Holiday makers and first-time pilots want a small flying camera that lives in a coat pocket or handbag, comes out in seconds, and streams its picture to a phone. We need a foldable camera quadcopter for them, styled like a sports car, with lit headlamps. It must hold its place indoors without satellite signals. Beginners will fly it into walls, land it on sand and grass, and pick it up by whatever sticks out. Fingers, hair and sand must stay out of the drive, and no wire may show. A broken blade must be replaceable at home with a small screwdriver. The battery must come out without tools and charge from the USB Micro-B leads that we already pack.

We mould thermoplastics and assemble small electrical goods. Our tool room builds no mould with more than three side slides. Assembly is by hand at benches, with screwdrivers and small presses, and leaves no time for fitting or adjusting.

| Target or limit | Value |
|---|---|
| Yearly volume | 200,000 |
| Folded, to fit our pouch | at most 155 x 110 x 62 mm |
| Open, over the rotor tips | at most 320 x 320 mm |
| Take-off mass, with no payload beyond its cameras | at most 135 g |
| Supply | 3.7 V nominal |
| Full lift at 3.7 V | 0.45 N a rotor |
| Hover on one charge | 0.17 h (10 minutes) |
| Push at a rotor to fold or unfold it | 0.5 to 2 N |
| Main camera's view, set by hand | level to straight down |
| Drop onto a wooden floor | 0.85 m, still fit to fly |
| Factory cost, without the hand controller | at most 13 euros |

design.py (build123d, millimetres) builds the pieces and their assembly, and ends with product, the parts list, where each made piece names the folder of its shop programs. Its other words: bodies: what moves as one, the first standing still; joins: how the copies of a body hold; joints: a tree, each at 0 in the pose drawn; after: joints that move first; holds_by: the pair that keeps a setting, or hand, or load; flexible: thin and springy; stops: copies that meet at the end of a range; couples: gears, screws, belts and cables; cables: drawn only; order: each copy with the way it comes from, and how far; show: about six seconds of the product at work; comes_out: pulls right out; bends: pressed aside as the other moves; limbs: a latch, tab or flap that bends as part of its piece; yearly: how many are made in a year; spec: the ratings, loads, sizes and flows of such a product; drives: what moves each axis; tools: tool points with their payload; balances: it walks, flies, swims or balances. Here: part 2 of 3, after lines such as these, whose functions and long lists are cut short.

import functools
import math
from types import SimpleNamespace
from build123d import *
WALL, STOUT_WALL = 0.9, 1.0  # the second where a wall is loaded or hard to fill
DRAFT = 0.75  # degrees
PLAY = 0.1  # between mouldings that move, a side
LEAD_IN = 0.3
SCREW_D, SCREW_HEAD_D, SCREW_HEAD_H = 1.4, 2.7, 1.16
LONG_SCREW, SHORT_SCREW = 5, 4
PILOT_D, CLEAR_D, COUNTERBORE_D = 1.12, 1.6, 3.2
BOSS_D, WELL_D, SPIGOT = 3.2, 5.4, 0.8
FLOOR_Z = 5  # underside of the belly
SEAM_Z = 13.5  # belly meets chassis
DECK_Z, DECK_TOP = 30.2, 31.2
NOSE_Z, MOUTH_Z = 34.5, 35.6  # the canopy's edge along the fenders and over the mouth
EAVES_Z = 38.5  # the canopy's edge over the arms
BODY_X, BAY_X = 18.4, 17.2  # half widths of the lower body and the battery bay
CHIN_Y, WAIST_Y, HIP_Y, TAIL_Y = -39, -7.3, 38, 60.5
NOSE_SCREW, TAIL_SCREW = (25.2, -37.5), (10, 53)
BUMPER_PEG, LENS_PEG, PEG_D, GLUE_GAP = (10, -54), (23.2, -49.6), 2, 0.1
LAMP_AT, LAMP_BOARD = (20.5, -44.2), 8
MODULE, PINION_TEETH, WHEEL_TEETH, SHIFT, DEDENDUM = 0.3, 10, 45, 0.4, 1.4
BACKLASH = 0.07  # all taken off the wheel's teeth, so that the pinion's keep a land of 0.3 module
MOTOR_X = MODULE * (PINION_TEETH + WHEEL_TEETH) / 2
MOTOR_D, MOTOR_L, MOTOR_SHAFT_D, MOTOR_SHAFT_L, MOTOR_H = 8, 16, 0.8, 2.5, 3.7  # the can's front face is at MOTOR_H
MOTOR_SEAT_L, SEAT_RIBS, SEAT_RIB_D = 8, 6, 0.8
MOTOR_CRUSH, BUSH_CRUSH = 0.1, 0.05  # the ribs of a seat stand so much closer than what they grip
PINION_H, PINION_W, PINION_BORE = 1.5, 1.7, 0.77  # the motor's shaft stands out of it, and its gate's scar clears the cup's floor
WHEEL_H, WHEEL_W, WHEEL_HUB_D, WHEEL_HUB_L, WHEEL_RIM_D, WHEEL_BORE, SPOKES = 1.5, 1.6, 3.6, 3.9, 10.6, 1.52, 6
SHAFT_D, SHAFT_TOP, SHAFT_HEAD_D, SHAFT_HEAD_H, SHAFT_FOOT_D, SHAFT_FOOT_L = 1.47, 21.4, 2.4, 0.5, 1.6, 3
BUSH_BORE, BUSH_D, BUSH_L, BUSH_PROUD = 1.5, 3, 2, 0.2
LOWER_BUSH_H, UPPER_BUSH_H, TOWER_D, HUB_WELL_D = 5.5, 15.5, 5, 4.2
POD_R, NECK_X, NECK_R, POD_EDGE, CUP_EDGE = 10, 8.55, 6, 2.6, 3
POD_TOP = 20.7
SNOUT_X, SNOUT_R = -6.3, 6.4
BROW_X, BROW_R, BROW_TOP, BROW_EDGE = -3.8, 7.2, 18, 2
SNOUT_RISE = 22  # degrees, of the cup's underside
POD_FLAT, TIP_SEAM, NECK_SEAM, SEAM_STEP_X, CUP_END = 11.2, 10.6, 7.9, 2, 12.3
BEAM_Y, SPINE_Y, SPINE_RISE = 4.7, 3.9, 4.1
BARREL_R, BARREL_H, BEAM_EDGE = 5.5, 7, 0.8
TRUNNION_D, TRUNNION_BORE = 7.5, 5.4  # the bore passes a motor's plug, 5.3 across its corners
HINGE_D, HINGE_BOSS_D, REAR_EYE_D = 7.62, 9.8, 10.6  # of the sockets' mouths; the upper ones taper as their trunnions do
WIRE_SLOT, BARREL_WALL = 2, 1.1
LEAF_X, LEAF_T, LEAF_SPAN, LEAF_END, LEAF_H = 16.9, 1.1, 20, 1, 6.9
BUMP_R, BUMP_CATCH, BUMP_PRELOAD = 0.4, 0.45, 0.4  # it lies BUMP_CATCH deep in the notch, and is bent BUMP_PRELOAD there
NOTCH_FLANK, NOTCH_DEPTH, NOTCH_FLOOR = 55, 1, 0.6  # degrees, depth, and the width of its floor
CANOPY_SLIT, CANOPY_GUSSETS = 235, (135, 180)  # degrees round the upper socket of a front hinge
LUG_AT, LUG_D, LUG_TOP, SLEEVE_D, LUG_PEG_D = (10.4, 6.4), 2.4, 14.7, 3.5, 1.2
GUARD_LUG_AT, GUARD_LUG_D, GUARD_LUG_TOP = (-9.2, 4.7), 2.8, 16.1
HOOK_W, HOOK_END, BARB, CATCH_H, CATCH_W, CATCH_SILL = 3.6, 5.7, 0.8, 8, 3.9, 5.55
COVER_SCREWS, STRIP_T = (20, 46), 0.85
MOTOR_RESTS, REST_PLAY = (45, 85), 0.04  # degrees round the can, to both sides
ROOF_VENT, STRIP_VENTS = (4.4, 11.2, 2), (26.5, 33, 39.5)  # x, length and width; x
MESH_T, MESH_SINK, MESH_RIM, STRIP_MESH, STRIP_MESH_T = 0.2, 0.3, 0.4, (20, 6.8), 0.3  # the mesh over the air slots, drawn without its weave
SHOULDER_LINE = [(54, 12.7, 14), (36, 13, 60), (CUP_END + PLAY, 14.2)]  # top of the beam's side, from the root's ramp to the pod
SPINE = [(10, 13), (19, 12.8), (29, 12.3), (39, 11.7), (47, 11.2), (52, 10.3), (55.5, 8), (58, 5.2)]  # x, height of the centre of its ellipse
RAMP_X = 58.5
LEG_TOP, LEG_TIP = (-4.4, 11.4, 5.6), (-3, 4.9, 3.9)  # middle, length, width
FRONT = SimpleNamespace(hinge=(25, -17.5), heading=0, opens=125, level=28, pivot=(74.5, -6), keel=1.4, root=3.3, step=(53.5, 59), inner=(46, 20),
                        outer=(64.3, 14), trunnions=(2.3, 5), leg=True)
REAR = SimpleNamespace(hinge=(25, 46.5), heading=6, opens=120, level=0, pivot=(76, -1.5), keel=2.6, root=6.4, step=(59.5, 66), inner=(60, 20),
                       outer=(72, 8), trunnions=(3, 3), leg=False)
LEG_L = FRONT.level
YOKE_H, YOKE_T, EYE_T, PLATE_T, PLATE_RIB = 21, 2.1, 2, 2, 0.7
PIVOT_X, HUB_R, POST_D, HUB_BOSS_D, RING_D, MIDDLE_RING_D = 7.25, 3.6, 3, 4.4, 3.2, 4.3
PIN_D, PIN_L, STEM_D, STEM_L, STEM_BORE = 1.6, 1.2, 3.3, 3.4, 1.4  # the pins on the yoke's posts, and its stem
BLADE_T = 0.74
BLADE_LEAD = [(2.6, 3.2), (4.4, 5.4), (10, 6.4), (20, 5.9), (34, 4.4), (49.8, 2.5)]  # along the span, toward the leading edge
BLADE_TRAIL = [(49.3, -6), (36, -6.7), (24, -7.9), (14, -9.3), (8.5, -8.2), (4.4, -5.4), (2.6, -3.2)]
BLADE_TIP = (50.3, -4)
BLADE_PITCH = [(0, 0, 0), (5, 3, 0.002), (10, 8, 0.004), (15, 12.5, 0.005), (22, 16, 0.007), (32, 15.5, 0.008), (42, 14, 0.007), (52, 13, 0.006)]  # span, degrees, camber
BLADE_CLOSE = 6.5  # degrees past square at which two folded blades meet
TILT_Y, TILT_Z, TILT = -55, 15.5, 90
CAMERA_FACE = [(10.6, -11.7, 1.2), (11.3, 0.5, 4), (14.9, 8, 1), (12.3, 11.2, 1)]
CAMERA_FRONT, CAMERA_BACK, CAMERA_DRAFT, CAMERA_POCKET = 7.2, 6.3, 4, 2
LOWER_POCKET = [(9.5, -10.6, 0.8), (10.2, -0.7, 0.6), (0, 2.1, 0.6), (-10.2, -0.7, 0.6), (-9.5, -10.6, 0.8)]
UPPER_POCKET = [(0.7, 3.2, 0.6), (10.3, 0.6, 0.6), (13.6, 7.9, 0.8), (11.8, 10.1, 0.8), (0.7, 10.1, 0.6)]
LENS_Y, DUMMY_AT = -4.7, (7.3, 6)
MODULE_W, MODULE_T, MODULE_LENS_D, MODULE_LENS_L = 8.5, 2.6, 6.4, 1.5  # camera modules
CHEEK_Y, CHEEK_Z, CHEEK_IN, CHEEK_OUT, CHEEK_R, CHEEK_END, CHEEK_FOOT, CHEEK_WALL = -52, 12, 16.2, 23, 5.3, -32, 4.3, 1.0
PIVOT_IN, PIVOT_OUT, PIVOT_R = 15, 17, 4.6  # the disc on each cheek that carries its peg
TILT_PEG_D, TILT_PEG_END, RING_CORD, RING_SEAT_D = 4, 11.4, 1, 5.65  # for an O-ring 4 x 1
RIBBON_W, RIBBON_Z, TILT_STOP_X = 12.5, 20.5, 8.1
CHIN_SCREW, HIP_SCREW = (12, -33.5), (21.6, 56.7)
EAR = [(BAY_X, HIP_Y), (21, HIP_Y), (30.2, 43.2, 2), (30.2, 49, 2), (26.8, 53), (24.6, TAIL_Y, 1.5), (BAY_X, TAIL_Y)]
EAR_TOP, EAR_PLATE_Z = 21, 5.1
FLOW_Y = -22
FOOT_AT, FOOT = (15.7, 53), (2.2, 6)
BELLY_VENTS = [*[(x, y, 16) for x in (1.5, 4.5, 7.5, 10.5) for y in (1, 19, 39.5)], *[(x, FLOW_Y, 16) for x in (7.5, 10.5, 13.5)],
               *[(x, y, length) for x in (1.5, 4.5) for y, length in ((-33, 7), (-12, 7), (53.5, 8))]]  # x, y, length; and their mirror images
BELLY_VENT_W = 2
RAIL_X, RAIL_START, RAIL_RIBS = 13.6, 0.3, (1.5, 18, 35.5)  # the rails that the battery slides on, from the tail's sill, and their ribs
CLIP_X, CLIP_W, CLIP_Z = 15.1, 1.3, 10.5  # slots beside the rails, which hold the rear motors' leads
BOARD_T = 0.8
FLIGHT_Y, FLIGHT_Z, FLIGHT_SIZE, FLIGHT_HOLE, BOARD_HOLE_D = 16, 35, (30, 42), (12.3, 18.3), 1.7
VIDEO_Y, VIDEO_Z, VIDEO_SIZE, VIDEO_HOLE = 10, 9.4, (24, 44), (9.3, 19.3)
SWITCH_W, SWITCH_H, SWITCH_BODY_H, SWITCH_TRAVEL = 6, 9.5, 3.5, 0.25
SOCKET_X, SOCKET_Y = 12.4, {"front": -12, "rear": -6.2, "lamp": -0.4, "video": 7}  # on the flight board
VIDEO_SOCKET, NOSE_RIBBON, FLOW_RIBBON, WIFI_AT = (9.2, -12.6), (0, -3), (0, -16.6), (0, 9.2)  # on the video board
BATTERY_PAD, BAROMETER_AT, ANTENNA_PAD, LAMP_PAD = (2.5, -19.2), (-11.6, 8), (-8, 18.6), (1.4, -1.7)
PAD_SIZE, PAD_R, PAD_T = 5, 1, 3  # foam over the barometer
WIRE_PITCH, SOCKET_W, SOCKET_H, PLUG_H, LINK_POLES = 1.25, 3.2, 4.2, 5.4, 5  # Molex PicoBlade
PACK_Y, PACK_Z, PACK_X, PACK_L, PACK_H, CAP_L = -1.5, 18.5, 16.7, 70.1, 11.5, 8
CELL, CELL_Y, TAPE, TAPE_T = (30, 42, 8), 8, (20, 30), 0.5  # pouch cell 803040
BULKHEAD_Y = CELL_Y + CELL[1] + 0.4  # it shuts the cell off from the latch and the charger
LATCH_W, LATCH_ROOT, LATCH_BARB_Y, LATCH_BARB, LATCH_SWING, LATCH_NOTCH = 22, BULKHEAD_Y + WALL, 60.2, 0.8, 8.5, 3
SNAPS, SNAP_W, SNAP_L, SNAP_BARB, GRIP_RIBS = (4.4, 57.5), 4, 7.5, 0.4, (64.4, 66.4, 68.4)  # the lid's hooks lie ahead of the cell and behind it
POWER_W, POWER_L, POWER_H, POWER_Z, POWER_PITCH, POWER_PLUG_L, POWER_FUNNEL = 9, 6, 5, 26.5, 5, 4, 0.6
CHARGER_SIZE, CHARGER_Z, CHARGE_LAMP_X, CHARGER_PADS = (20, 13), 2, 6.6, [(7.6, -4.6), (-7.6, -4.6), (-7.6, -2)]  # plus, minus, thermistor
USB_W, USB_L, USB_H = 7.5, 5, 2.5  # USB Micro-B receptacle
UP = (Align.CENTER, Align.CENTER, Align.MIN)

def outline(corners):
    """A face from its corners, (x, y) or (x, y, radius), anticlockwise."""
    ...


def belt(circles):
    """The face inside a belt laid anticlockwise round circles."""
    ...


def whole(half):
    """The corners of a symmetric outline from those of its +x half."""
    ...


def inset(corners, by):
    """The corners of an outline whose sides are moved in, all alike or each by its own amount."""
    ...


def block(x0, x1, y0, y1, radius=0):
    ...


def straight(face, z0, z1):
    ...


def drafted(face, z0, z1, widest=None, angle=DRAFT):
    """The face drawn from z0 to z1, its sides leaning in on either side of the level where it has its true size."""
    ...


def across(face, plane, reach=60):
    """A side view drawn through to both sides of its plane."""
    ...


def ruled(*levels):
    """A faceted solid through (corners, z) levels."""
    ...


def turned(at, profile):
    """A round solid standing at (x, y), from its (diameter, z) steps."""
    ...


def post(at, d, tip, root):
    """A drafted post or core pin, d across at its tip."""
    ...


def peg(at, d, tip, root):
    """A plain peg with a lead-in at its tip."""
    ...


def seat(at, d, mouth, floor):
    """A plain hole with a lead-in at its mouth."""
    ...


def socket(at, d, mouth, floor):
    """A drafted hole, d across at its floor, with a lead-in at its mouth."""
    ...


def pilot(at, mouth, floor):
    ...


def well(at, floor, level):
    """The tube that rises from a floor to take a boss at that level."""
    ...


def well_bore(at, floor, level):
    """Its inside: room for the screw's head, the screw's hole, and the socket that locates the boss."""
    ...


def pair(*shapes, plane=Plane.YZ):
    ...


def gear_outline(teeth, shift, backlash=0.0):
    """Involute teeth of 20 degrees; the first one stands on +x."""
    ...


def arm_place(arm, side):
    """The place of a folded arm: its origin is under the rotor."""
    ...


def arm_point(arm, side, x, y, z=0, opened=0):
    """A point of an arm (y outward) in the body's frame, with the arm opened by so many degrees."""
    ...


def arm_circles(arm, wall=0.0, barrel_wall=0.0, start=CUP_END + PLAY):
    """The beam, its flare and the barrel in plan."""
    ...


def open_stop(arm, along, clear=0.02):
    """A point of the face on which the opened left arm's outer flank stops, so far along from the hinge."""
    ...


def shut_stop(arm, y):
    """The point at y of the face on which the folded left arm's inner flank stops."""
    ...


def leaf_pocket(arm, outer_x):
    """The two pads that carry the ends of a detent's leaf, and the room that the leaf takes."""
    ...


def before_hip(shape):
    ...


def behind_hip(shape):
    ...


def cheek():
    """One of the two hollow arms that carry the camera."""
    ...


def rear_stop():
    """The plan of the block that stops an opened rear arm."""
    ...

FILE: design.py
def make_belly():
    (rear_x, rear_y), half, ear_top = REAR.hinge, BAY_X + WALL, REAR.root - PLAY
    pads, leaf_room = leaf_pocket(REAR, BAY_X + 0.4)
    floor_top, rail_top, stop_in, stop_out = FLOOR_Z + WALL, PACK_Z - 0.05, open_stop(REAR, 2, 0.4), open_stop(REAR, 6, 0.4)
    eye_foot = REAR.root - REAR.trunnions[0]
    with BuildPart() as belly:
        for part, widest in ((before_hip, CHEEK_Z), (behind_hip, ear_top)):
            tub = drafted(block(-half, half, CHIN_Y + 0.3, TAIL_Y, 1.7), FLOOR_Z, SEAM_Z, widest)
            add(part(tub.fillet(1.2, tub.edges().group_by(Axis.Z)[0])))
        add(pair(cheek()))
        add(drafted(block(-CHEEK_IN - 0.7, CHEEK_IN + 0.7, CHIN_Y + 0.3, CHIN_Y + 1.5), CHEEK_FOOT, SEAM_Z, CHEEK_Z))  # the chin ties their feet
        # ears under the rear hinges, each with a stop for the folded arm and a corner block that stops the opened one
        add(pair(straight(belt([(BAY_X, HIP_Y, 0), (*shut_stop(REAR, HIP_Y), 0), (rear_x, rear_y, REAR_EYE_D / 2 + PLAY), (rear_x - 1, 54.5, 0),
                                (BAY_X, 54.5, 0)]), EAR_PLATE_Z, ear_top)))
        add(pair(drafted(outline([(BAY_X, HIP_Y), shut_stop(REAR, HIP_Y), shut_stop(REAR, HIP_Y + 1.3), (BAY_X, HIP_Y + 1.3)]), ear_top, SEAM_Z - 2)))
        add(pair(drafted(outline([(BAY_X, stop_in[1]), stop_in, (*stop_out, 0.5), (*EAR[-2][:2], 1.5), (BAY_X, TAIL_Y)]), EAR_PLATE_Z, SEAM_Z,
                         ear_top)))
        add(pair(drafted(outline(rear_stop()), EAR_PLATE_Z, SEAM_Z, SEAM_Z)))  # it leans as the arm's flank does, and bears over its whole height
        sill = drafted(block(-PACK_X, PACK_X, TAIL_Y - WALL - 0.2, TAIL_Y), SEAM_Z, rail_top, SEAM_Z)
        add(sill.chamfer(0.5, None, [sill.edges().group_by(Axis.Z)[-1].sort_by(Axis.Y)[-1]]))
        add(drafted(block(-half + WALL + PLAY, half - WALL - PLAY, CHIN_Y + WALL + 0.35, TAIL_Y - WALL - 0.2, 0.7), floor_top, SEAM_Z, SEAM_Z),
            mode=Mode.SUBTRACT)
        add(pair(drafted(block(BAY_X - 1, HIP_SCREW[0] - WELL_D / 2, stop_in[1] + WALL + PLAY, TAIL_Y - WALL - 0.2), ear_top, SEAM_Z, SEAM_Z)),
            mode=Mode.SUBTRACT)
        add(pair(*pads, post(REAR.hinge, REAR_EYE_D, eye_foot, EAR_PLATE_Z)))
        add(pair(leaf_room, seat(REAR.hinge, HINGE_D, ear_top, eye_foot)), mode=Mode.SUBTRACT)
        # feet; the rails that carry the battery, level with the sill, and the ribs that tie them to the sides and clip the leads
        add(pair(drafted(Pos(*FOOT_AT) * block(-FOOT[0] / 2, FOOT[0] / 2, -FOOT[1] / 2, FOOT[1] / 2, 1), 0, FLOOR_Z, FLOOR_Z, 4)))
        rail = block(RAIL_X - WALL / 2, RAIL_X + WALL / 2, RAIL_START, TAIL_Y - WALL)
        add(pair(drafted(rail, floor_top, rail_top, rail_top, -0.5)))
        for y in RAIL_RIBS:
            clip = drafted(block(CLIP_X - CLIP_W / 2, CLIP_X + CLIP_W / 2, y - 1, y + 1), CLIP_Z, SEAM_Z, CLIP_Z, -DRAFT)
            add(pair(drafted(block(RAIL_X, BAY_X, y - WALL / 2, y + WALL / 2), floor_top, SEAM_Z, SEAM_Z, -0.5) - clip - leaf_room))
        # screws for chassis and video board, pocket for the flow camera
        video = [(VIDEO_HOLE[0], VIDEO_Y + s * VIDEO_HOLE[1]) for s in (-1, 1)]
        add(pair(well(CHIN_SCREW, floor_top, SEAM_Z), *[post(at, BOSS_D, VIDEO_Z, floor_top) for at in video]))
        add(pair(well_bore(CHIN_SCREW, FLOOR_Z, SEAM_Z), well_bore(HIP_SCREW, EAR_PLATE_Z, SEAM_Z - SPIGOT),
                 *[pilot(at, VIDEO_Z, floor_top) for at in video]), mode=Mode.SUBTRACT)
        with BuildSketch(Plane.XY.offset(floor_top)):
            with Locations((0, FLOW_Y)):
                Rectangle(MODULE_W + 2 * WALL + PLAY, MODULE_W + 2 * WALL + PLAY)
                Rectangle(MODULE_W + PLAY, MODULE_W + PLAY, mode=Mode.SUBTRACT)
        extrude(amount=1.5)
        with BuildSketch(Plane.XY.offset(FLOOR_Z)):
            with Locations((0, FLOW_Y)):
                Circle(MODULE_LENS_D / 2 + PLAY)
            with Locations(*[(s * TAIL_SCREW[0], TAIL_SCREW[1]) for s in (-1, 1)]):
                Circle(1.9)  # the driver reaches the canopy's rear screws here
            for x, y, length in BELLY_VENTS:
                with Locations((x, y), (-x, y)):
                    SlotOverall(length, BELLY_VENT_W, rotation=90)
        extrude(amount=WALL, mode=Mode.SUBTRACT)
    return belly.part


# ---------------------------------------------------------------- arms
def pod_plan(wall=0.0):
    return belt([(0, 0, POD_R - wall), (NECK_X, 0, NECK_R - wall)])


def cup_plan(wall=0.0):
    return belt([(SNOUT_X, 0, SNOUT_R - wall), (0, 0, POD_R - wall), (NECK_X, 0, NECK_R - wall), (0, 0, POD_R - wall)])


@functools.cache
def cup(wall=0.0):
    """The cup under the gears, or with a wall its hollow."""
    knee, slope = -POD_R + CUP_EDGE - 0.5 + wall * 0.2, math.tan(math.radians(SNOUT_RISE))
    side = outline([(knee - 10, wall + 10 * slope), (knee, wall, 6 - wall), (20, wall), (20, 20), (knee - 10, 20)])
    body = (drafted(cup_plan(wall), -1, TIP_SEAM + wall, TIP_SEAM + wall) & across(side, Plane.XZ)).solid()
    floor = [e for f in body.faces() if f.normal_at().Z < -0.5 for e in f.edges()]
    return body.fillet(CUP_EDGE - wall, [e for e in floor if floor.count(e) == 1])


def brow(wall=0.0):
    """The bulge of the pod over its snout, or with a wall its hollow."""
    bulge = post((BROW_X, 0), 2 * (BROW_R - wall - PLAY), BROW_TOP - wall, NECK_SEAM)
    return bulge.fillet(BROW_EDGE - wall, bulge.edges().group_by(Axis.Z)[-1])


def under_seam(rise=0.0):
    """All that lies under the seam between a pod and its cup."""
    return across(outline([(-30, -40), (30, -40), (30, NECK_SEAM + rise), (SEAM_STEP_X + 1, NECK_SEAM + rise), (SEAM_STEP_X, TIP_SEAM + rise),
                           (-30, TIP_SEAM + rise)]), Plane.XZ)


def keel_line(arm, rise=0.0, start=CUP_END + PLAY):
    """The underside of a beam from the pod to past the hinge, seen from the side."""
    return [(start, arm.keel + rise), (arm.step[0], arm.keel + rise), (arm.step[1], arm.root + rise), (90, arm.root + rise)]


def spine(wall):
    return Solid.make_loft([Wire([Edge.make_ellipse(SPINE_RISE - wall, SPINE_Y - wall, Plane((x - wall * 0.6, 0, z), (0, 0, 1), (1, 0, 0)))])
                            for x, z in SPINE])


def beam(arm, wall=0.0):
    """The beam and its root, or with a wall the room inside, which is open below."""
    top, start = arm.root + BARREL_H, CUP_END + PLAY - 3 * bool(wall)
    knee_x, _, knee_r = SHOULDER_LINE[1]
    ramp = [(RAMP_X, top), *SHOULDER_LINE[:-1]] if arm is FRONT else [(knee_x, top, knee_r)]  # a rear root lies as high as its beam
    shoulder = [(90, top), *ramp, (start, SHOULDER_LINE[-1][1])]
    side = [(start, -1), (90, -1)] if wall else keel_line(arm)
    side += [(x - wall * 0.3 * (40 < x < 90), z - wall, *r) for x, z, *r in shoulder]
    plan = belt(arm_circles(arm, wall, BARREL_WALL * bool(wall), start - 1))
    body = (leaning(plan, arm.root) & across(outline(side), Plane.XZ)).solid()
    if wall:
        return body
    rim = [e for f in body.faces() if f.normal_at().Z > 0.5 for e in f.edges()]
    return body.fillet(BEAM_EDGE, [e for e in rim if rim.count(e) == 1 and e.center().X > start + 0.1])


def leaning(plan, level):
    """A plan drawn through the whole height of a beam, narrowing upward, true to size at that level."""
    prism = straight(plan, -2, 16)
    return prism.draft([f for f in prism.faces() if abs(f.normal_at().Z) < 0.5], Plane.XY.offset(level), DRAFT)


def ribbed(at, bore, d, crush, mouth, floor):
    """A bore with straight crush ribs that grip a round of diameter d."""
    lead = math.copysign(min(1, abs(floor - mouth) / 4), floor - mouth)
    rib = turned(((d - crush + SEAT_RIB_D) / 2, 0), [(SEAT_RIB_D - 2 * LEAD_IN, mouth), (SEAT_RIB_D, mouth + lead), (SEAT_RIB_D, floor)])
    return Pos(*at) * (bore((0, 0), d + 2 * PLAY, mouth, floor) - [Rot(0, 0, 360 * (k + 0.5) / SEAT_RIBS) * rib for k in range(SEAT_RIBS)])


def detent_notch(way):
    """On +x of the hinge. The bump rests on the flank toward way * y, which it must climb to let the arm leave its stop."""
    flank, floor, out = math.radians(NOTCH_FLANK), BARREL_R - NOTCH_DEPTH, BARREL_R + 0.5
    touch = BARREL_R - BUMP_CATCH + BUMP_R * (1 - math.cos(flank))
    foot, spread = BUMP_R * math.sin(flank) - (touch - floor) / math.tan(flank), (out - floor) / math.tan(flank)
    corners = [(floor, foot - NOTCH_FLOOR), (out, foot - NOTCH_FLOOR - spread), (out, foot + spread), (floor, foot)]
    return outline([(x, way * y) for x, y in corners[::way]])


def arm_shell(arm):
    """An arm from pod to barrel, open below. Its outer flank is +y."""
    top, ceiling = arm.root + BARREL_H, POD_TOP - STOUT_WALL
    motor, tower_foot, barrel = (MOTOR_X, 0), LOWER_BUSH_H + BUSH_PROUD, Pos(*arm.pivot) * Rot(0, 0, slot_heading(arm))
    with BuildPart() as pod:
        add(drafted(pod_plan(), NECK_SEAM, POD_TOP))
        fillet(pod.edges().group_by(Axis.Z)[-1], POD_EDGE)
        add(brow())
        add(straight(cup_plan(PLAY) & block(PLAY / 2 - POD_FLAT, -2, -POD_R, POD_R), TIP_SEAM, TIP_SEAM + WALL))
        add(under_seam(), mode=Mode.SUBTRACT)
        add(pair(turned(GUARD_LUG_AT, [(GUARD_LUG_D, TIP_SEAM), (GUARD_LUG_D - 0.15, GUARD_LUG_TOP - 0.4), (GUARD_LUG_D - 0.9, GUARD_LUG_TOP)]),
                 plane=Plane.XZ))  # lugs for a rotor guard
    with BuildPart() as room:
        add(drafted(pod_plan(WALL), NECK_SEAM - 1, ceiling))
        fillet(room.edges().group_by(Axis.Z)[-1], POD_EDGE - WALL)
        add([beam(arm, STOUT_WALL), spine(STOUT_WALL), brow(WALL)])
        # bearing tower, motor sleeve and the web between them, screw bosses, and the solid back of the barrel
        sleeve_foot, well_floor = ceiling - MOTOR_SEAT_L, UPPER_BUSH_H + BUSH_L - BUSH_PROUD
        add(barrel * drafted(block(-8, 1, -14, 14), arm.root, top, top), mode=Mode.SUBTRACT)
        add([post((0, 0), TOWER_D, tower_foot, POD_TOP), post((0, 0), HUB_WELL_D + 2 * WALL + PLAY, well_floor - WALL, POD_TOP),
             post(motor, MOTOR_D + 2.5, sleeve_foot, POD_TOP),
             drafted(block(MOTOR_X, NECK_X + NECK_R + 0.5, -7.3, 7.3), sleeve_foot, POD_TOP, POD_TOP),
             drafted(block(0, MOTOR_X, -1.8, 1.8), sleeve_foot, POD_TOP, POD_TOP),
             *[post((x, 0), BOSS_D, arm.keel + 2.3, POD_TOP) for x in COVER_SCREWS]], mode=Mode.SUBTRACT)
    with BuildPart() as shell:
        add([pod.part, beam(arm), spine(0) - across(outline([(0, -9), (90, -9), (90, top - 1), (0, top - 1)]), Plane.XZ)])
        add(room.part, mode=Mode.SUBTRACT)
        add(post((0, 0), TOWER_D, tower_foot, TIP_SEAM + 1))
        arch = outline(whole([(WIRE_SLOT / 2, -0.1), (WIRE_SLOT / 2, 2, 0.8)]))
        # the well for the yoke's stem, seats for the bushes and the motor, and the duct for its leads
        add([socket((0, 0), HUB_WELL_D, POD_TOP, well_floor), ribbed((0, 0), seat, BUSH_D, BUSH_CRUSH, well_floor, UPPER_BUSH_H),
             ribbed((0, 0), seat, BUSH_D, BUSH_CRUSH, tower_foot, LOWER_BUSH_H + BUSH_L), post((0, 0), 2, UPPER_BUSH_H, LOWER_BUSH_H + BUSH_L),
             ribbed(motor, socket, MOTOR_D, MOTOR_CRUSH, sleeve_foot, ceiling),
             drafted(block(MOTOR_X, MOTOR_X + MOTOR_D / 2 + 1.1, -WIRE_SLOT / 2, WIRE_SLOT / 2), sleeve_foot, MOTOR_H + MOTOR_L - 1.1),
             Pos(MOTOR_X + 5, 0, sleeve_foot) * across(arch, Plane.YZ, 2.5),
             *[pilot((x, 0), arm.keel + 2.3, arm.keel + 2.3 + LONG_SCREW) for x in COVER_SCREWS]], mode=Mode.SUBTRACT)
        # the rotor's wash enters the roof on both sides of the sleeve, which is a whole ring so that it holds the gears' centres
        with BuildSketch(Plane.XY.offset(ceiling)):
            with Locations((ROOF_VENT[0], 0)):
                SlotOverall(*ROOF_VENT[1:], rotation=90)
        extrude(amount=2, mode=Mode.SUBTRACT)
        with BuildSketch(Plane.XY.offset(POD_TOP - MESH_SINK)):  # the ledge for its mesh
            with Locations((ROOF_VENT[0], 0)):
                SlotOverall(ROOF_VENT[1] + 2 * MESH_RIM, ROOF_VENT[2] + 2 * MESH_RIM, rotation=90)
        extrude(amount=1, mode=Mode.SUBTRACT)
        # ribs whose pegs locate the cover, and the hook that it hangs on
        add(pair(turned(LUG_AT, [(LUG_D, NECK_SEAM), (LUG_D - 0.2, LUG_TOP - 0.6), (LUG_D - 1.2, LUG_TOP)]),
                 peg(LUG_AT, LUG_PEG_D, NECK_SEAM - 2, NECK_SEAM), plane=Plane.XZ))
        hook = [(PLAY / 2 - POD_FLAT, TIP_SEAM), (-POD_FLAT, CATCH_H - 0.05), (-POD_FLAT - BARB, CATCH_H - 0.05), (-POD_FLAT - BARB, HOOK_END + 0.2),
                (0.2 - POD_FLAT - BARB, HOOK_END), (WALL - POD_FLAT, HOOK_END), (STOUT_WALL - POD_FLAT, TIP_SEAM)]
        add(across(outline(hook), Plane.XZ, HOOK_W / 2))
        # hollow trunnions, the slot that lets the leads in, and the detent's notches for shut and open
        low, high = arm.root - arm.trunnions[0], top + arm.trunnions[1]
        foot, tip = (TRUNNION_D - 2 * (length - LEAD_IN) * math.tan(math.radians(angle)) for length, angle in zip(arm.trunnions, (0.55, DRAFT)))
        add(turned(arm.pivot, [(foot - 2 * LEAD_IN, low), (foot, low + LEAD_IN), (TRUNNION_D, arm.root), (TRUNNION_D + 0.16, top - STOUT_WALL),
                               (TRUNNION_D, top), (tip, high - LEAD_IN), (tip - 2 * LEAD_IN, high)]))
        add(turned(arm.pivot, [(TRUNNION_BORE, high), (TRUNNION_BORE + 0.26, low)]), mode=Mode.SUBTRACT)
        add(barrel * drafted(block(0, TRUNNION_D / 2 + 0.4, -WIRE_SLOT / 2, WIRE_SLOT / 2), low, top - STOUT_WALL), mode=Mode.SUBTRACT)
        for angle, way in ((arm.heading - 90, 1), (arm.heading - 90 + arm.opens, -1)):
            add(Pos(*arm.pivot) * Rot(0, 0, angle) * drafted(detent_notch(way), arm.root, top, arm.root, -DRAFT), mode=Mode.SUBTRACT)
    return shell.part


def slot_heading(arm):
    """From the hinge toward the middle of the beam."""
    return math.degrees(math.atan2(-arm.pivot[1], -13))


def arm_cover(arm):
    """The cup under the gears and the strip that shuts the beam; the front ones carry the legs."""
    wells = [(x, 0) for x in COVER_SCREWS]
    shell, hollow = cup(), cup(WALL)
    with BuildPart() as cover:
        add(shell)
        add(under_seam(), mode=Mode.INTERSECT)
        add(pair(turned(LUG_AT, [(SLEEVE_D - 1, 3.6), (SLEEVE_D - 0.1, 4.1), (SLEEVE_D, NECK_SEAM)]), plane=Plane.XZ))
        add(straight(block(CUP_END, 20, -BEAM_Y - PLAY, BEAM_Y + PLAY), arm.keel, TIP_SEAM), mode=Mode.SUBTRACT)
        band = across(outline([*keel_line(arm, 0, CUP_END), *keel_line(arm, STRIP_T, CUP_END)[::-1]]), Plane.XZ)
        add((band & straight(belt(arm_circles(arm, STOUT_WALL + PLAY, BARREL_WALL + PLAY, CUP_END - 1)), 0,
                             10)) - turned(arm.pivot, [(13, 0), (13, 10)]) - straight(block(arm.pivot[0] - 5, 90, -20, 20), 0, 10))
        add([well(at, arm.keel + STRIP_T, arm.keel + 2.3) for at in wells])
        if arm.leg:
            foot = lambda middle, length, width, wall=0: [(middle + u * (length / 2 - wall), v * (width / 2 - wall), width * 0.38 - wall * 0.9)
                                                          for u, v in ((-1, -1), (1, -1), (1, 1), (-1, 1))]
            leg = ruled((foot(*LEG_TIP), -LEG_L), (foot(*LEG_TOP), 2))
            add(leg.fillet(0.8, leg.edges().group_by(Axis.Z)[0]))
            add(ruled((foot(*LEG_TIP, WALL - PLAY), 3.5 - LEG_L), (foot(*LEG_TOP, WALL), 2.8)), mode=Mode.SUBTRACT)
        add(hollow, mode=Mode.SUBTRACT)
        add([*[well_bore(at, arm.keel, arm.keel + 2.3) for at in wells],
             *pair(turned(LUG_AT, [(LUG_PEG_D + PLAY, NECK_SEAM - 2.3), (LUG_PEG_D + 2 * PLAY, NECK_SEAM)]), plane=Plane.XZ)], mode=Mode.SUBTRACT)
        add(catch_window(), mode=Mode.SUBTRACT)
        # rests that keep the motor in its seat and centre its front end
        rests = [Pos(MOTOR_X, 0) * Rot(0, 0, angle) * drafted(block(MOTOR_D / 2 - 1.1, 8, -0.5, 0.5), WALL / 2, MOTOR_H + 1.6) for angle in MOTOR_RESTS]
        can = turned((MOTOR_X, 0), [(MOTOR_D + 2 * REST_PLAY, MOTOR_H - PLAY), (MOTOR_D + 2 * REST_PLAY, MOTOR_H + 0.4), (MOTOR_D + 0.8, MOTOR_H + 1.7)])
        add([(rest & cup(WALL / 2)) - can for rest in pair(*rests, plane=Plane.XZ)])
        # the cup's floor is closed; the cooling air leaves through the strip, far from the gears
        with BuildSketch(Plane.XY.offset(arm.keel)):
            with Locations(*[(x, 0) for x in STRIP_VENTS]):
                with GridLocations(0, 3.2, 1, 2):
                    SlotOverall(5.4, 2.1)
        extrude(amount=WALL + PLAY, mode=Mode.SUBTRACT)
    return cover.part


def catch_window(reach=POD_FLAT + 3):
    return straight(block(-reach, 0.5 - POD_FLAT, -CATCH_W / 2, CATCH_W / 2), CATCH_SILL, CATCH_H)


def make_roof_mesh():
    """It lies on the ledge round the slot in a pod's roof."""
    with BuildPart() as mesh:
        with BuildSketch():
            SlotOverall(ROOF_VENT[1] + 2 * MESH_RIM - PLAY, ROOF_VENT[2] + 2 * MESH_RIM - PLAY, rotation=90)
        extrude(amount=MESH_T)
    return mesh.part


def make_strip_mesh():
    """It lies inside a cover's strip, between the wells of its screws."""
    with BuildPart() as mesh:
        with BuildSketch():
            Rectangle(*STRIP_MESH)
        extrude(amount=STRIP_MESH_T)
    return mesh.part


def other_hand(part):
    with BuildPart() as mirrored:
        mirror(part, about=Plane.XZ)
    return mirrored.part


def make_front_left_arm():
    return arm_shell(FRONT)


def make_front_right_arm():
    return other_hand(arm_shell(FRONT))


def make_rear_right_arm():
    return arm_shell(REAR)


def make_rear_left_arm():
    return other_hand(arm_shell(REAR))


def make_front_left_cover():
    return arm_cover(FRONT)


def make_front_right_cover():
    return other_hand(arm_cover(FRONT))


def make_rear_right_cover():
    return arm_cover(REAR)


def make_rear_left_cover():
    return other_hand(arm_cover(REAR))


# ---------------------------------------------------------------- rotor drive
def make_motor_can():
    """Coreless motor 8 x 16, front face on z = 0, shaft down."""
    with BuildPart() as can:
        Cylinder(MOTOR_D / 2, MOTOR_L, align=UP)
        fillet(can.edges().filter_by(GeomType.CIRCLE), 0.4)
        with Locations((0, 0, -0.4)):
            Cylinder(1.25, 0.4, align=UP)
        with Locations((MOTOR_D / 2 + 0.2, 0, MOTOR_L - 1.6)):
            Box(1.3, 1.6, 0.7)  # the leads leave the end cap here, and key the can in its duct
        with Locations((0, 0, -0.4)):
            Cylinder(MOTOR_SHAFT_D / 2 + 0.02, MOTOR_L - 1.5, align=UP, mode=Mode.SUBTRACT)
    return can.part


def make_motor_shaft():
    with BuildPart() as shaft:
        with Locations((0, 0, -MOTOR_SHAFT_L)):
            Cylinder(MOTOR_SHAFT_D / 2, MOTOR_L + 0.5, align=UP)
        chamfer(shaft.edges().group_by(Axis.Z)[0], 0.1)
    return shaft.part


def make_pinion():
    with BuildPart() as pinion:
        with BuildSketch():
            add(gear_outline(PINION_TEETH, SHIFT))
        extrude(amount=PINION_W)
        with Locations((0, 0, PINION_W)):
            CounterSinkHole(PINION_BORE / 2, PINION_BORE / 2 + 0.12, counter_sink_angle=60)
    return pinion.part


def make_main_gear():
    with BuildPart() as gear:
        with BuildSketch():
            add(gear_outline(WHEEL_TEETH, -SHIFT, BACKLASH))
            Circle(WHEEL_RIM_D / 2, mode=Mode.SUBTRACT)
        extrude(amount=WHEEL_W)
        with BuildSketch(Plane.XY.offset(0.3)):
            with PolarLocations(0, SPOKES):
                Rectangle(WHEEL_RIM_D / 2 + 0.3, 1.1, align=(Align.MIN, Align.CENTER))
        extrude(amount=WHEEL_W - 0.6)
        add(turned((0, 0), [(WHEEL_HUB_D, 0.3), (WHEEL_HUB_D, WHEEL_W), (WHEEL_HUB_D - 0.1, WHEEL_HUB_L - 0.4), (BUSH_D - 0.2, WHEEL_HUB_L)]))
        add(turned((0, 0), [(WHEEL_BORE + 0.3, 0.3), (WHEEL_BORE, 0.5), (WHEEL_BORE, WHEEL_HUB_L)]), mode=Mode.SUBTRACT)
    return gear.part


SHAFT_SEAT_H = WHEEL_H + 0.3  # where the head bears on the gear
SHAFT_L = SHAFT_TOP - SHAFT_SEAT_H
SHAFT_KNURLS = [(0.4, SHAFT_FOOT_L), (YOKE_H - STEM_L - SHAFT_SEAT_H + 0.6, SHAFT_L - 0.6)]  # under the gear and under the yoke

def shaft_profile(stock=0.0):
    """Head, the gear's seat and the journal, which may have stock for grinding. The gear slips over the journal, and grips its seat."""
    head, foot, journal = SHAFT_HEAD_D / 2, SHAFT_FOOT_D / 2, SHAFT_D / 2 + stock
    return [(0, -SHAFT_HEAD_H), (head - 0.15, -SHAFT_HEAD_H), (head, 0.15 - SHAFT_HEAD_H), (head, 0), (foot, 0), (foot, SHAFT_FOOT_L),
            (journal, SHAFT_FOOT_L + 0.2), (journal, SHAFT_L - LEAD_IN), (journal - 0.2, SHAFT_L), (0, SHAFT_L)]


def make_rotor_shaft():
    with BuildPart() as shaft:
        with BuildSketch(Plane.XZ):
            Polygon(*shaft_profile(), align=None)
        revolve(axis=Axis.Z)
    return shaft.part


def make_bush():
    with BuildPart() as bush:
        Cylinder(BUSH_D / 2, BUSH_L, align=UP)
        chamfer(bush.edges().filter_by(GeomType.CIRCLE), 0.15)
        Hole(BUSH_BORE / 2)
    return bush.part


# ---------------------------------------------------------------- rotors
PIVOTS = [(PIVOT_X, 0), (-PIVOT_X, 0)]
EYE_GAP = EYE_T + 2 * PLAY


def make_hub_yoke():
    with BuildPart() as yoke:
        with BuildSketch():
            add(belt([(PIVOT_X, 0, HUB_R - 0.2), (0, 0, HUB_R + 0.6), (-PIVOT_X, 0, HUB_R - 0.2), (0, 0, HUB_R + 0.6)]))
        extrude(amount=YOKE_T)
        chamfer(yoke.edges().group_by(Axis.Z)[0], 0.6)
        with BuildSketch():  # pockets in the underside
            with Locations(*[(s * 4.1, 0) for s in (-1, 1)]):
                RectangleRounded(2.8, 4.8, 0.6)
        extrude(amount=YOKE_T - WALL, mode=Mode.SUBTRACT)
        top, shaft_end = YOKE_T + EYE_GAP, SHAFT_TOP - YOKE_H
        with Locations((0, 0, YOKE_T)):
            Cylinder(HUB_BOSS_D / 2, EYE_GAP, align=UP)
            with Locations(*PIVOTS):
                Cylinder(POST_D / 2, EYE_GAP, align=UP)
        # pins that key the plate, the stem that grips the shaft, the screw's pilot, and cores in the posts
        add([*[peg(at, PIN_D, top + PIN_L, top) for at in PIVOTS], post((0, 0), STEM_D, -STEM_L, 0)])
        add([seat((0, 0), STEM_BORE, -STEM_L, shaft_end + LEAD_IN), pilot((0, 0), top, shaft_end + LEAD_IN),
             *[post(at, POST_D / 2, top - 1, 0) for at in PIVOTS]], mode=Mode.SUBTRACT)
    return yoke.part


def make_hub_plate():
    with BuildPart() as plate:
        with BuildSketch():
            SlotCenterToCenter(2 * PIVOT_X, 2 * HUB_R)
        extrude(amount=PLATE_T)
        chamfer(plate.edges().group_by(Axis.Z)[-1], 0.5)
        with BuildSketch(Plane.XY.offset(PLATE_T)):
            SlotCenterToCenter(2 * PIVOT_X, 2 * (HUB_R - 0.3 - PLATE_RIB))
            Rectangle(2 * (PIVOT_X + HUB_R), PLATE_RIB, mode=Mode.SUBTRACT)
            Circle(MIDDLE_RING_D / 2, mode=Mode.SUBTRACT)
            with Locations(*PIVOTS):
                Circle(RING_D / 2, mode=Mode.SUBTRACT)
                Rectangle(PLATE_RIB, 2 * HUB_R, mode=Mode.SUBTRACT)
        extrude(amount=-SCREW_HEAD_H, mode=Mode.SUBTRACT)
        with Locations((0, 0, PLATE_T)):
            CounterBoreHole(CLEAR_D / 2, COUNTERBORE_D / 2 - PLAY, SCREW_HEAD_H)
            with Locations(*PIVOTS):
                Hole(PIN_D / 2 + PLAY)
    return plate.part


def blade_camber(span, pitch, camber, rise, reach=12):
    """The middle line of the blade's section, for an anticlockwise rotor: the leading edge is +y."""
    return Edge.make_spline([(span, y, rise + y * math.tan(math.radians(pitch)) - camber * y * y) for y in (-reach, 0, reach)],
                            parameters=[0, 0.5, 1])


def blade_sheet():
    wires = []
    for row in BLADE_PITCH:
        half = BLADE_T / 2 / math.cos(math.radians(row[1]))
        upper, lower = blade_camber(*row, half), blade_camber(*row, -half)
        wires.append(Wire([upper, Edge.make_line(upper @ 1, lower @ 1), lower, Edge.make_line(lower @ 0, upper @ 0)]))
    return Solid.make_loft(wires)


def make_ccw_blade():
    with BuildPart() as blade:
        with BuildSketch(Plane.XY.offset(-5)):
            with BuildLine():
                Spline(*BLADE_LEAD)
                Polyline(BLADE_LEAD[-1], BLADE_TIP, BLADE_TRAIL[0])
                Spline(*BLADE_TRAIL)
                Line(BLADE_TRAIL[-1], BLADE_LEAD[0])
            make_face()
        extrude(amount=10)
        add(blade_sheet(), mode=Mode.INTERSECT)
        add(straight(belt([(0, 0, HUB_R - 0.1), (4.2, -0.3, 3.4), (7, -0.3, 1.9), (4.2, 0.1, 3.2)]), -EYE_T / 2, EYE_T / 2))
        add(straight(outline([(3.9, -2.5, 0.4), (7.6, -1.2, 0.9), (7.6, 0.6, 0.9), (3.9, 2.3, 0.4)]), EYE_T / 2 - 0.45, EYE_T), mode=Mode.SUBTRACT)
        add(turned((0, 0), [(POST_D + 2 * PLAY, -EYE_T), (POST_D + 2 * PLAY, EYE_T)]), mode=Mode.SUBTRACT)
    return blade.part


def make_cw_blade():
    return other_hand(make_ccw_blade())


# ---------------------------------------------------------------- camera
CAMERA_SEAM = inset(whole(CAMERA_FACE), -CAMERA_FRONT * math.tan(math.radians(CAMERA_DRAFT)))
DUMMIES = [(s * DUMMY_AT[0], DUMMY_AT[1]) for s in (1, -1)]
CAMERA_CEILING = CAMERA_FRONT - CAMERA_POCKET - STOUT_WALL


def tilt_hubs():
    """The hubs on both sides of the camera, and their bores for peg and O-ring."""
    end, along_x = PIVOT_IN - 2 * PLAY, Rot(0, 90, 0)
    hub = along_x * turned((0, 0), [(7.6, 10.4), (11, 11.3), (8.8, 13.2), (8.6, end)])
    bore = along_x * turned((0, 0), [(TILT_PEG_D + 2 * PLAY, 9), (TILT_PEG_D + 2 * PLAY, end - 1.4), (RING_SEAT_D, end - 1.4), (RING_SEAT_D, end + 1)])
    return pair(hub), pair(bore)


def make_camera_face():
    hubs, bores = tilt_hubs()
    floor = CAMERA_FRONT - CAMERA_POCKET
    with BuildPart() as face:
        add(drafted(outline(CAMERA_SEAM), 0, CAMERA_FRONT, 0, CAMERA_DRAFT))
        fillet(face.edges().group_by(Axis.Z)[-1], 0.4)
        add([h.split(Plane.XY, Keep.TOP) for h in hubs])
        add(drafted(outline(inset(CAMERA_SEAM, STOUT_WALL)), 0, CAMERA_CEILING, 0, CAMERA_DRAFT), mode=Mode.SUBTRACT)
        for pocket, hands in ((LOWER_POCKET, 1), (UPPER_POCKET, 2)):
            add(pair(ruled((inset(pocket, 0.6), floor), (pocket, CAMERA_FRONT)))[:hands], mode=Mode.SUBTRACT)
        # the working lens's ring, and two dummy lenses
        add(turned((0, LENS_Y), [(8.8, floor), (8.4, floor + 0.9)]))
        add([turned(at, [(6.9, floor), (6.6, floor + 0.9), (5.2, floor + 0.9), (5, floor + 0.2), (3.8, floor + 0.2), (3.6, floor + 0.8),
                         (2, floor + 0.8), (1.8, floor + 0.2)]) for at in DUMMIES])
        # pocket for the camera module, screw bosses
        with BuildSketch(Plane.XY.offset(CAMERA_CEILING)):
            with Locations((0, LENS_Y)):
                Rectangle(MODULE_W + 2 * STOUT_WALL + 5 * PLAY, MODULE_W)
                Rectangle(MODULE_W + PLAY, MODULE_W, mode=Mode.SUBTRACT)
        extrude(amount=-1.5)
        add([post(at, BOSS_D, -SPIGOT, CAMERA_CEILING) for at in DUMMIES])
        add([*bores, *[pilot(at, -SPIGOT, CAMERA_CEILING - 0.2) for at in DUMMIES],
             turned((0, LENS_Y), [(MODULE_LENS_D + 2 * PLAY, CAMERA_CEILING), (MODULE_LENS_D + 0.4, CAMERA_FRONT)])], mode=Mode.SUBTRACT)
    return face.part


def make_camera_back():
    hubs, bores = tilt_hubs()
    with BuildPart() as back:
        add(drafted(outline(CAMERA_SEAM), -CAMERA_BACK, 0, 0, CAMERA_DRAFT))
        fillet(back.edges().group_by(Axis.Z)[0], 0.6)
        add([h.split(Plane.XY, Keep.BOTTOM) for h in hubs])
        add(drafted(outline(inset(CAMERA_SEAM, STOUT_WALL)), STOUT_WALL + PLAY - CAMERA_BACK, 0, 0, CAMERA_DRAFT), mode=Mode.SUBTRACT)
        add([well(at, STOUT_WALL + PLAY - CAMERA_BACK, -SPIGOT) for at in DUMMIES])
        add([*bores, *[well_bore(at, -CAMERA_BACK, -SPIGOT) for at in DUMMIES]], mode=Mode.SUBTRACT)
        with BuildSketch(Plane.XY.offset(-CAMERA_BACK)):
            with Locations((0, LENS_Y)):
                SlotOverall(RIBBON_W + 1.6, 1.6)  # for the ribbon
        extrude(amount=STOUT_WALL + PLAY, mode=Mode.SUBTRACT)
    return back.part


def camera_module(lens_l):
    """Sensor on its carrier under a lens barrel; the carrier's front is z = 0."""
    with BuildPart() as module:
        Box(MODULE_W, MODULE_W, MODULE_T, align=(Align.CENTER, Align.CENTER, Align.MAX))
        add(turned((0, 0), [(MODULE_LENS_D, 0), (MODULE_LENS_D, lens_l - 0.2), (MODULE_LENS_D - 0.4, lens_l), (3.4, lens_l), (2.2, lens_l - 0.5)]))
    return module.part


def make_nose_camera():
    return camera_module(MODULE_LENS_L)


def make_flow_camera():
    return camera_module(WALL)


def make_friction_ring():
    with BuildPart() as ring:
        Torus((TILT_PEG_D + RING_CORD) / 2, RING_CORD / 2)
    return ring.part


# ---------------------------------------------------------------- boards
def bare_board(size, hole):
    with BuildPart() as board:
        with BuildSketch():
            RectangleRounded(*size, 1)
            if hole:
                with GridLocations(2 * hole[0], 2 * hole[1], 2, 2):
                    Circle(BOARD_HOLE_D / 2, mode=Mode.SUBTRACT)
        extrude(amount=BOARD_T)
    return board.part


def make_flight_board():
    return bare_board(FLIGHT_SIZE, FLIGHT_HOLE)


def make_video_board():
    return bare_board(VIDEO_SIZE, VIDEO_HOLE)


def make_lamp_board():
    return bare_board((LAMP_BOARD, LAMP_BOARD), None)


def make_charge_board():
    return bare_board(CHARGER_SIZE, None)


def make_charge_socket():
    """USB Micro-B receptacle, its mouth on y = 0."""
    with BuildPart() as shell:
        Box(USB_W, USB_L, USB_H, align=(Align.CENTER, Align.MAX, Align.MIN))
        with BuildSketch(Plane.XZ):
            add(outline(whole([(2.7, 0.3), (3.45, 1.05), (3.45, 2.15)])))
            with Locations((0, 1.55)):
                Rectangle(5, 0.6, mode=Mode.SUBTRACT)
        extrude(amount=3.5, mode=Mode.SUBTRACT)
    return shell.part


def wire_socket(poles):
    """Upright socket of 1.25 pitch with a keyway; the poles lie along y."""
    with BuildPart() as header:
        Box(SOCKET_W, (poles - 1) * WIRE_PITCH + 3, SOCKET_H, align=UP)
        add(wire_plug(poles, -0.01), mode=Mode.SUBTRACT)
    return header.part


def wire_plug(poles, grown=0.0):
    with BuildPart() as plug:
        with BuildSketch(Plane.XY.offset(1.2)):
            Rectangle(2 + 2 * grown, (poles - 1) * WIRE_PITCH + 1.8 + 2 * grown)
            with Locations((1.2, 0)):
                Rectangle(0.9, 1)  # key
        extrude(amount=SOCKET_H - 1.2)
        with Locations((0, 0, SOCKET_H)):
            Box(SOCKET_W, (poles - 1) * WIRE_PITCH + 3, PLUG_H - SOCKET_H, align=UP)  # its flange
    return plug.part


def make_power_switch():
    """Tactile switch 6 x 6 x 9.5."""
    with BuildPart() as body:
        Box(SWITCH_W, SWITCH_W, SWITCH_BODY_H, align=UP)
        with GridLocations(SWITCH_W + 1.5, 4.5, 2, 2):
            Box(1.5, 0.7, 0.3, align=UP)
        with Locations((0, 0, SWITCH_BODY_H)):
            Hole(1.85, 1.3)
    return body.part


def make_switch_stem():
    with BuildPart() as stem:
        with Locations((0, 0, SWITCH_BODY_H - 0.8)):
            Cylinder(1.75, SWITCH_H - SWITCH_BODY_H + 0.8, align=UP)
        chamfer(stem.edges().group_by(Axis.Z)[-1], 0.15)
    return stem.part


def make_barometer():
    with BuildPart() as sensor:
        Box(2.5, 2, 1, align=UP)
    return sensor.part


def make_barometer_pad():
    with BuildPart() as pad:
        with BuildSketch():
            RectangleRounded(PAD_SIZE, PAD_SIZE, PAD_R)
        extrude(amount=PAD_T)
    return pad.part


# ---------------------------------------------------------------- battery
TRAY_H, TONGUE_W, END_WALL = PACK_H - WALL, 1.2, 1.1
CHARGER_Y = PACK_L - END_WALL - 0.15 - CHARGER_SIZE[1] / 2
POWER_LOCAL_Z = POWER_Z - PACK_Z


def pack_plan(wall=0.0):
    """The case, and the wider cap that stands outside the tail."""
    cap = PACK_L - CAP_L
    return inset(whole([(PACK_X, 0, 1.2), (PACK_X, cap), (BODY_X - 0.3, cap), (BODY_X - 0.3, PACK_L, 2)]), wall)


def charge_ports(reach=PACK_L + 1):
    """Through the cap's end: the USB socket's mouth, and the hole that shows the charge lamp."""
    z = CHARGER_Z + BOARD_T
    faces = [block(-USB_W / 2 - 0.3, USB_W / 2 + 0.3, z - 0.3, z + USB_H + 0.3, 0.5), Pos(CHARGE_LAMP_X, z + 0.7) * Face(Wire.make_circle(0.7))]
    return [Solid.extrude(Plane.XZ.offset(END_WALL + 0.15 - PACK_L) * face, (0, reach - PACK_L + END_WALL + 0.15, 0)) for face in faces]


def snap_windows(reach=PACK_X + 1):
    """In the tray's +x side, for the lid's hooks."""
    return [straight(block(PACK_X - WALL - 0.2, reach, y - SNAP_W / 2 - 0.2, y + SNAP_W / 2 + 0.2), TRAY_H - SNAP_L - 1.3, TRAY_H - SNAP_L + 0.03) for y in SNAPS]


def make_battery_tray():
    half, front = CHARGER_SIZE[0] / 2 + GLUE_GAP / 2, CHARGER_Y - CHARGER_SIZE[1] / 2 - GLUE_GAP / 2
    with BuildPart() as tray:
        add(drafted(outline(pack_plan()), 0, TRAY_H, TRAY_H))
        chamfer([e for e in tray.edges().group_by(Axis.Z)[0] if e.center().Y < PACK_L - CAP_L - 1], 0.6)  # leads it into the bay
        add([across(outline([(y - 0.3, -0.6), (y + 0.3, -0.6), (y + 0.5, 0.1), (y - 0.5, 0.1)]), Plane.YZ, 10) for y in GRIP_RIBS])
        add(drafted(outline(pack_plan([WALL, WALL, WALL, END_WALL] * 2)), WALL, TRAY_H, TRAY_H), mode=Mode.SUBTRACT)
        # the bulkhead behind the cell, notched at both ends for the charger's leads
        bulkhead = drafted(block(0.5 - PACK_X, PACK_X - 0.5, BULKHEAD_Y, BULKHEAD_Y + WALL), WALL, TRAY_H, TRAY_H, -0.5)
        add(bulkhead - pair(straight(block(PACK_X - 2.6, PACK_X, BULKHEAD_Y - 1, BULKHEAD_Y + 2), TRAY_H - 3, TRAY_H)))
        # ledges for the charge board, its ports, and the windows that the lid's hooks snap into
        ledge = drafted(block(half - 1, half + WALL, front - WALL, PACK_L - WALL / 2), WALL, CHARGER_Z + BOARD_T, CHARGER_Z + BOARD_T)
        add(pair(ledge - straight(block(0, half, front, PACK_L), CHARGER_Z, TRAY_H)))
        add([*charge_ports(), *pair(*snap_windows())], mode=Mode.SUBTRACT)
        # a cradle and a notch for the socket, and the notch whose floor stops the latch
        add(pair(drafted(block(POWER_W / 2 - 0.5, POWER_W / 2 + 1.1, 0.5, POWER_L + 1.1), WALL, TRAY_H - 3)))
        add(Pos(0, 0, POWER_LOCAL_Z) * straight(block(-POWER_W / 2 - 0.03, POWER_W / 2 + 0.03, -1, POWER_L + 0.03), -POWER_H / 2, POWER_H),
            mode=Mode.SUBTRACT)
        add(straight(block(-LATCH_W / 2 - 1, LATCH_W / 2 + 1, PACK_L - 2, PACK_L + 1), TRAY_H - LATCH_NOTCH, TRAY_H), mode=Mode.SUBTRACT)
    return tray.part


def make_battery_lid():
    face, half = PACK_X - WALL - 2 * PLAY, SNAP_W / 2  # a hook's outer face, where its barb stands
    level = lambda x0, x1, y: [(x0, -y), (x1, -y), (x1, y), (x0, y)]
    stem = ruled((level(face - STOUT_WALL, face, half), -SNAP_L), (level(face - STOUT_WALL - PLAY, face - PLAY, half + PLAY), 0))
    tip = face + PLAY + SNAP_BARB
    barb = across(outline([(face - STOUT_WALL, -SNAP_L), (face - STOUT_WALL, -SNAP_L - 1.2), (face - PLAY, -SNAP_L - 1.2), (tip, -SNAP_L - 0.2), (tip, -SNAP_L)]),
                  Plane.XZ, half)
    with BuildPart() as lid:
        with BuildSketch():
            add(outline(pack_plan()))
            with Locations(*[(s * (LATCH_W + 1) / 2, LATCH_ROOT) for s in (-1, 1)]):
                Rectangle(1, PACK_L, align=(Align.CENTER, Align.MIN), mode=Mode.SUBTRACT)
        extrude(amount=WALL)
        with BuildSketch():
            with Locations(*[(s * (PACK_X - WALL - PLAY / 2 - TONGUE_W / 2), CELL_Y + CELL[1] / 2) for s in (-1, 1)]):
                Rectangle(TONGUE_W, CELL[1])  # tongues that lap the seam along the cell
        extrude(amount=-WALL)
        # four hooks with square catching faces, each under a notch through which the mould forms it
        add(pair(*[Pos(0, y) * part for y in SNAPS for part in (stem, barb)]))
        add(pair(*[straight(block(face - PLAY, PACK_X + 1, y - half, y + half), 0, WALL) for y in SNAPS]), mode=Mode.SUBTRACT)
        add(across(outline([(LATCH_BARB_Y - 3, WALL), (LATCH_BARB_Y, WALL), (LATCH_BARB_Y, WALL + LATCH_BARB),
                            (LATCH_BARB_Y - 0.6, WALL + LATCH_BARB)]), Plane.YZ, 3))
        with BuildSketch(Plane.XY.offset(WALL)):
            with Locations(*[(0, y + 0.9) for y in GRIP_RIBS]):
                Rectangle(LATCH_W - 6, WALL)  # thumb ribs
        extrude(amount=0.8)
    return lid.part


def make_cell():
    with BuildPart() as cell:
        Box(*CELL, align=(Align.CENTER, Align.MIN, Align.MIN))
        fillet(cell.edges().filter_by(Axis.Y), 0.3 * CELL[2])
    return cell.part


def make_cell_tape():
    with BuildPart() as tape:
        with BuildSketch():
            RectangleRounded(*TAPE, 2)
        extrude(amount=TAPE_T)
    return tape.part


def make_battery_plug():
    """Its mating face is y = 0."""
    with BuildPart() as plug:
        add(straight(block(-POWER_W / 2, POWER_W / 2, -POWER_PLUG_L - PLAY, -PLAY), -POWER_H / 2, FLIGHT_Z - POWER_Z))
        blade = outline(whole([(0.3, -PLAY), (0.3, 3.2), (0.08, 4)]))
        add([Pos(s * POWER_PITCH / 2, 0) * straight(blade, -1.2, 1.2) for s in (-1, 1)])
    return plug.part


def make_battery_socket():
    """Each slot opens in a funnel, which takes the blade from 0.9 to either side."""
    slot = lambda grown: whole([(0.35 + grown, -1.4 - grown), (0.35 + grown, 1.4 + grown)])
    with BuildPart() as body:
        Box(POWER_W, POWER_L, POWER_H, align=(Align.CENTER, Align.MIN, Align.CENTER))
        add([Pos(s * POWER_PITCH / 2, 0) * Rot(-90, 0, 0) * ruled((slot(POWER_FUNNEL), 0), (slot(0), 1.2), (slot(0), 4.4)) for s in (-1, 1)],
            mode=Mode.SUBTRACT)
    return body.part


def screw(length):
    with BuildPart() as screw:
        add(turned((0, 0), [(0.3, -length), (SCREW_D, 0.8 * SCREW_D - length), (SCREW_D, 0), (SCREW_HEAD_D, 0), (SCREW_HEAD_D, 0.67),
                            (1.9, SCREW_HEAD_H)]))
        with BuildSketch(Plane.XY.offset(SCREW_HEAD_H)):
            Rectangle(1.5, 0.35)
            Rectangle(0.35, 1.5)
        extrude(amount=-0.7, mode=Mode.SUBTRACT)
    return screw.part


# ---------------------------------------------------------------- the four corners, in the order of their copies
# name, arm, side, heading of the hub, how far the folded pair of blades leans from square to it, colours of the leads
CORNERS = [("front left", FRONT, 1, 6, -5, ("red", "blue")), ("front right", FRONT, -1, -3, 5.8, ("white", "black")),
           ("rear left", REAR, 1, 173, 10, ("white", "black")), ("rear right", REAR, -1, 187, -10, ("red", "blue"))]
ARMS = [arm_place(arm, side) for _, arm, side, *_ in CORNERS]
HUBS = [Pos(place.position) * Rot(0, 0, corner[3]) for place, corner in zip(ARMS, CORNERS)]
FOLDS = [(90 + BLADE_CLOSE - corner[4], 90 + BLADE_CLOSE + corner[4]) for corner in CORNERS]  # of each pair of blades, from open
BLADE_H, PLATE_H = YOKE_H + YOKE_T + EYE_GAP / 2, YOKE_H + YOKE_T + EYE_GAP
BLADES = [[hub * Pos(PIVOT_X, 0, BLADE_H) * Rot(0, 0, -a), hub * Pos(-PIVOT_X, 0, BLADE_H) * Rot(0, 0, 180 + b)] for hub, (a, b) in zip(HUBS, FOLDS)]
CAMERA = Pos(0, TILT_Y, TILT_Z) * Rot(90, 0, 0)
FLIGHT, VIDEO, PACK = Pos(0, FLIGHT_Y, FLIGHT_Z + BOARD_T), Pos(0, VIDEO_Y, VIDEO_Z + BOARD_T), Pos(0, PACK_Y, PACK_Z)  # the boards' tops
LAMPS = [Pos(side * LAMP_AT[0], LAMP_AT[1], DECK_TOP + LAMP_BOARD / 2) * Rot(90, 0, 0) for side in (1, -1)]
TWO_POLE = [FLIGHT * Pos(side * SOCKET_X, SOCKET_Y[row]) for row in ("front", "rear", "lamp") for side in (1, -1)]
LINK = [FLIGHT * Pos(SOCKET_X, SOCKET_Y["video"]), VIDEO * Pos(VIDEO_SOCKET)]
CHARGER = PACK * Pos(0, CHARGER_Y, CHARGER_Z + BOARD_T)
LEAVES = [Location(Plane((side * LEAF_X, arm.hinge[1], arm.level + arm.root - PLAY + LEAF_H / 2), (0, side, 0), (side, 0, 0)))
          for _, arm, side, *_ in CORNERS]
FROM_BELOW = Rot(180, 0, 0)
BODY_SCREWS = [(CHIN_SCREW, SEAM_Z), (HIP_SCREW, SEAM_Z - SPIGOT), (NOSE_SCREW, NOSE_Z - SPIGOT), (TAIL_SCREW, EAVES_Z)]


def through(body, *points):
    return [[body, [round(v, 2) for v in Vector(at)], [round(v, 3) for v in Vector(way).normalized()]] for at, way in points]


def motor_lead(index, strand):
    """One lead of a motor: down its duct, along the beam, up the barrel, and on to the flight board. strand is 1 or -1."""
    name, arm, side, _, _, colours = CORNERS[index]
    x, y, gap = arm.hinge[0], arm.hinge[1], 0.35 * strand
    inward = Vector(-1, 0).rotate(Axis.Z, slot_heading(arm))
    barrel = lambda back, h: Vector(*arm.pivot, arm.root + h) - inward * back + Vector(-inward.Y, inward.X) * gap
    local = [((MOTOR_X + 4.5, gap, MOTOR_H + MOTOR_L - 1.95), (0, 0, -1)), ((MOTOR_X + 4.5, gap, 13.6), (0, 0, -1)),
             ((15.4, 0.9 * strand, 10.1), (1, 0.4 * strand, -0.45)),
             *[((at, 2.7 * strand, 9), (1, 0, 0)) for at in COVER_SCREWS], (barrel(8, 2.6), inward), (barrel(2.6, 2.6), inward),
             (barrel(-0.5, 5.7), (0, 0, 1))]
    in_arm = [(arm_point(arm, side, *Vector(at)), arm_point(arm, side, *(Vector(at) + Vector(way))) - arm_point(arm, side, *Vector(at)))
              for at, way in local]
    pole = TWO_POLE[index].position + Vector(0, strand * WIRE_PITCH / 2, PLUG_H)
    if arm is FRONT:
        out = Vector(1, 0).rotate(Axis.Z, CANOPY_SLIT)
        slit = lambda reach, z: tuple(Vector(x, y, z) + out * reach + Vector(out.Y, -out.X) * gap)
        route = [(slit(-0.5, 43.2), (0, 0, 1)), (slit(2.5, 46.2), tuple(out)), (slit(5.6, 46.2), tuple(out)),
                 ((14.2 + gap, -20, 45.4), (-0.25, 1, -0.1)), ((13 + gap, -9, 44.7), (0, 1, 0)), ((SOCKET_X + gap, pole.Y - 3.3, 44.5), (0, 1, 0))]
    else:
        route = [((x + 0.4, y + gap, 15.8), (0, 0, 1)), ((x - 2.7, y + gap, 18.8), (-1, 0, 0)), ((x - 6.5, y + gap, 17.2), (-1, 0, -0.6)),
                 ((CLIP_X - 0.3 * strand, y - 4, 14.2), (0, -1, -0.5)), *[((CLIP_X - 0.3 * strand, post, CLIP_Z + 0.6), (0, -1, 0)) for post in RAIL_RIBS[::-1]],
                 ((13.4 - gap, -12, 22), (-0.1, 0, 1)), ((12.4 - gap, -12, 38), (0, 0, 1)), ((11.4 - gap, -4, 45.6), (0, 1, 0)),
                 ((12.4 - gap, pole.Y - 3.6, 45.4), (0, 1, 0))]
    return {"d": 0.6, "finish": f"{colours[strand < 0]} plastic",
            "through": through(f"{name} arm", *in_arm) + through("frame", *on_side(side, route), (pole, (0, 0, -1)))}


def on_side(side, route):
    return [((side * at[0], *at[1:]), (side * way[0], *way[1:])) for at, way in route]


def lamp_lead(index, strand):
    """strand 1 is the red lead, from the lamp's plus pad to the socket's battery pin. Both lamp boards lie the same way round."""
    side = (1, -1)[index]
    pad, gap = (LAMPS[index] * Pos(strand * LAMP_PAD[0], LAMP_PAD[1])).position, 0.35 * strand * side
    pole = TWO_POLE[4 + index].position + Vector(0, strand * WIRE_PITCH / 2, PLUG_H)
    route = [((13 + gap, -33, 35), (-0.6, 1, 0.1)), ((6.6 + gap, -12, 41), (0, 1, 0.3)),
             ((9 + gap, 6, 44.5), (0.2, 1, 0)), ((11.8 + gap, pole.Y - 3.3, 44.5), (0.4, 1, 0))]
    return {"d": 0.6, "finish": "red plastic" if strand > 0 else "black plastic",
            "through": through("frame", (pad, BEHIND), *on_side(side, route), (pole, (0, 0, -1)))}
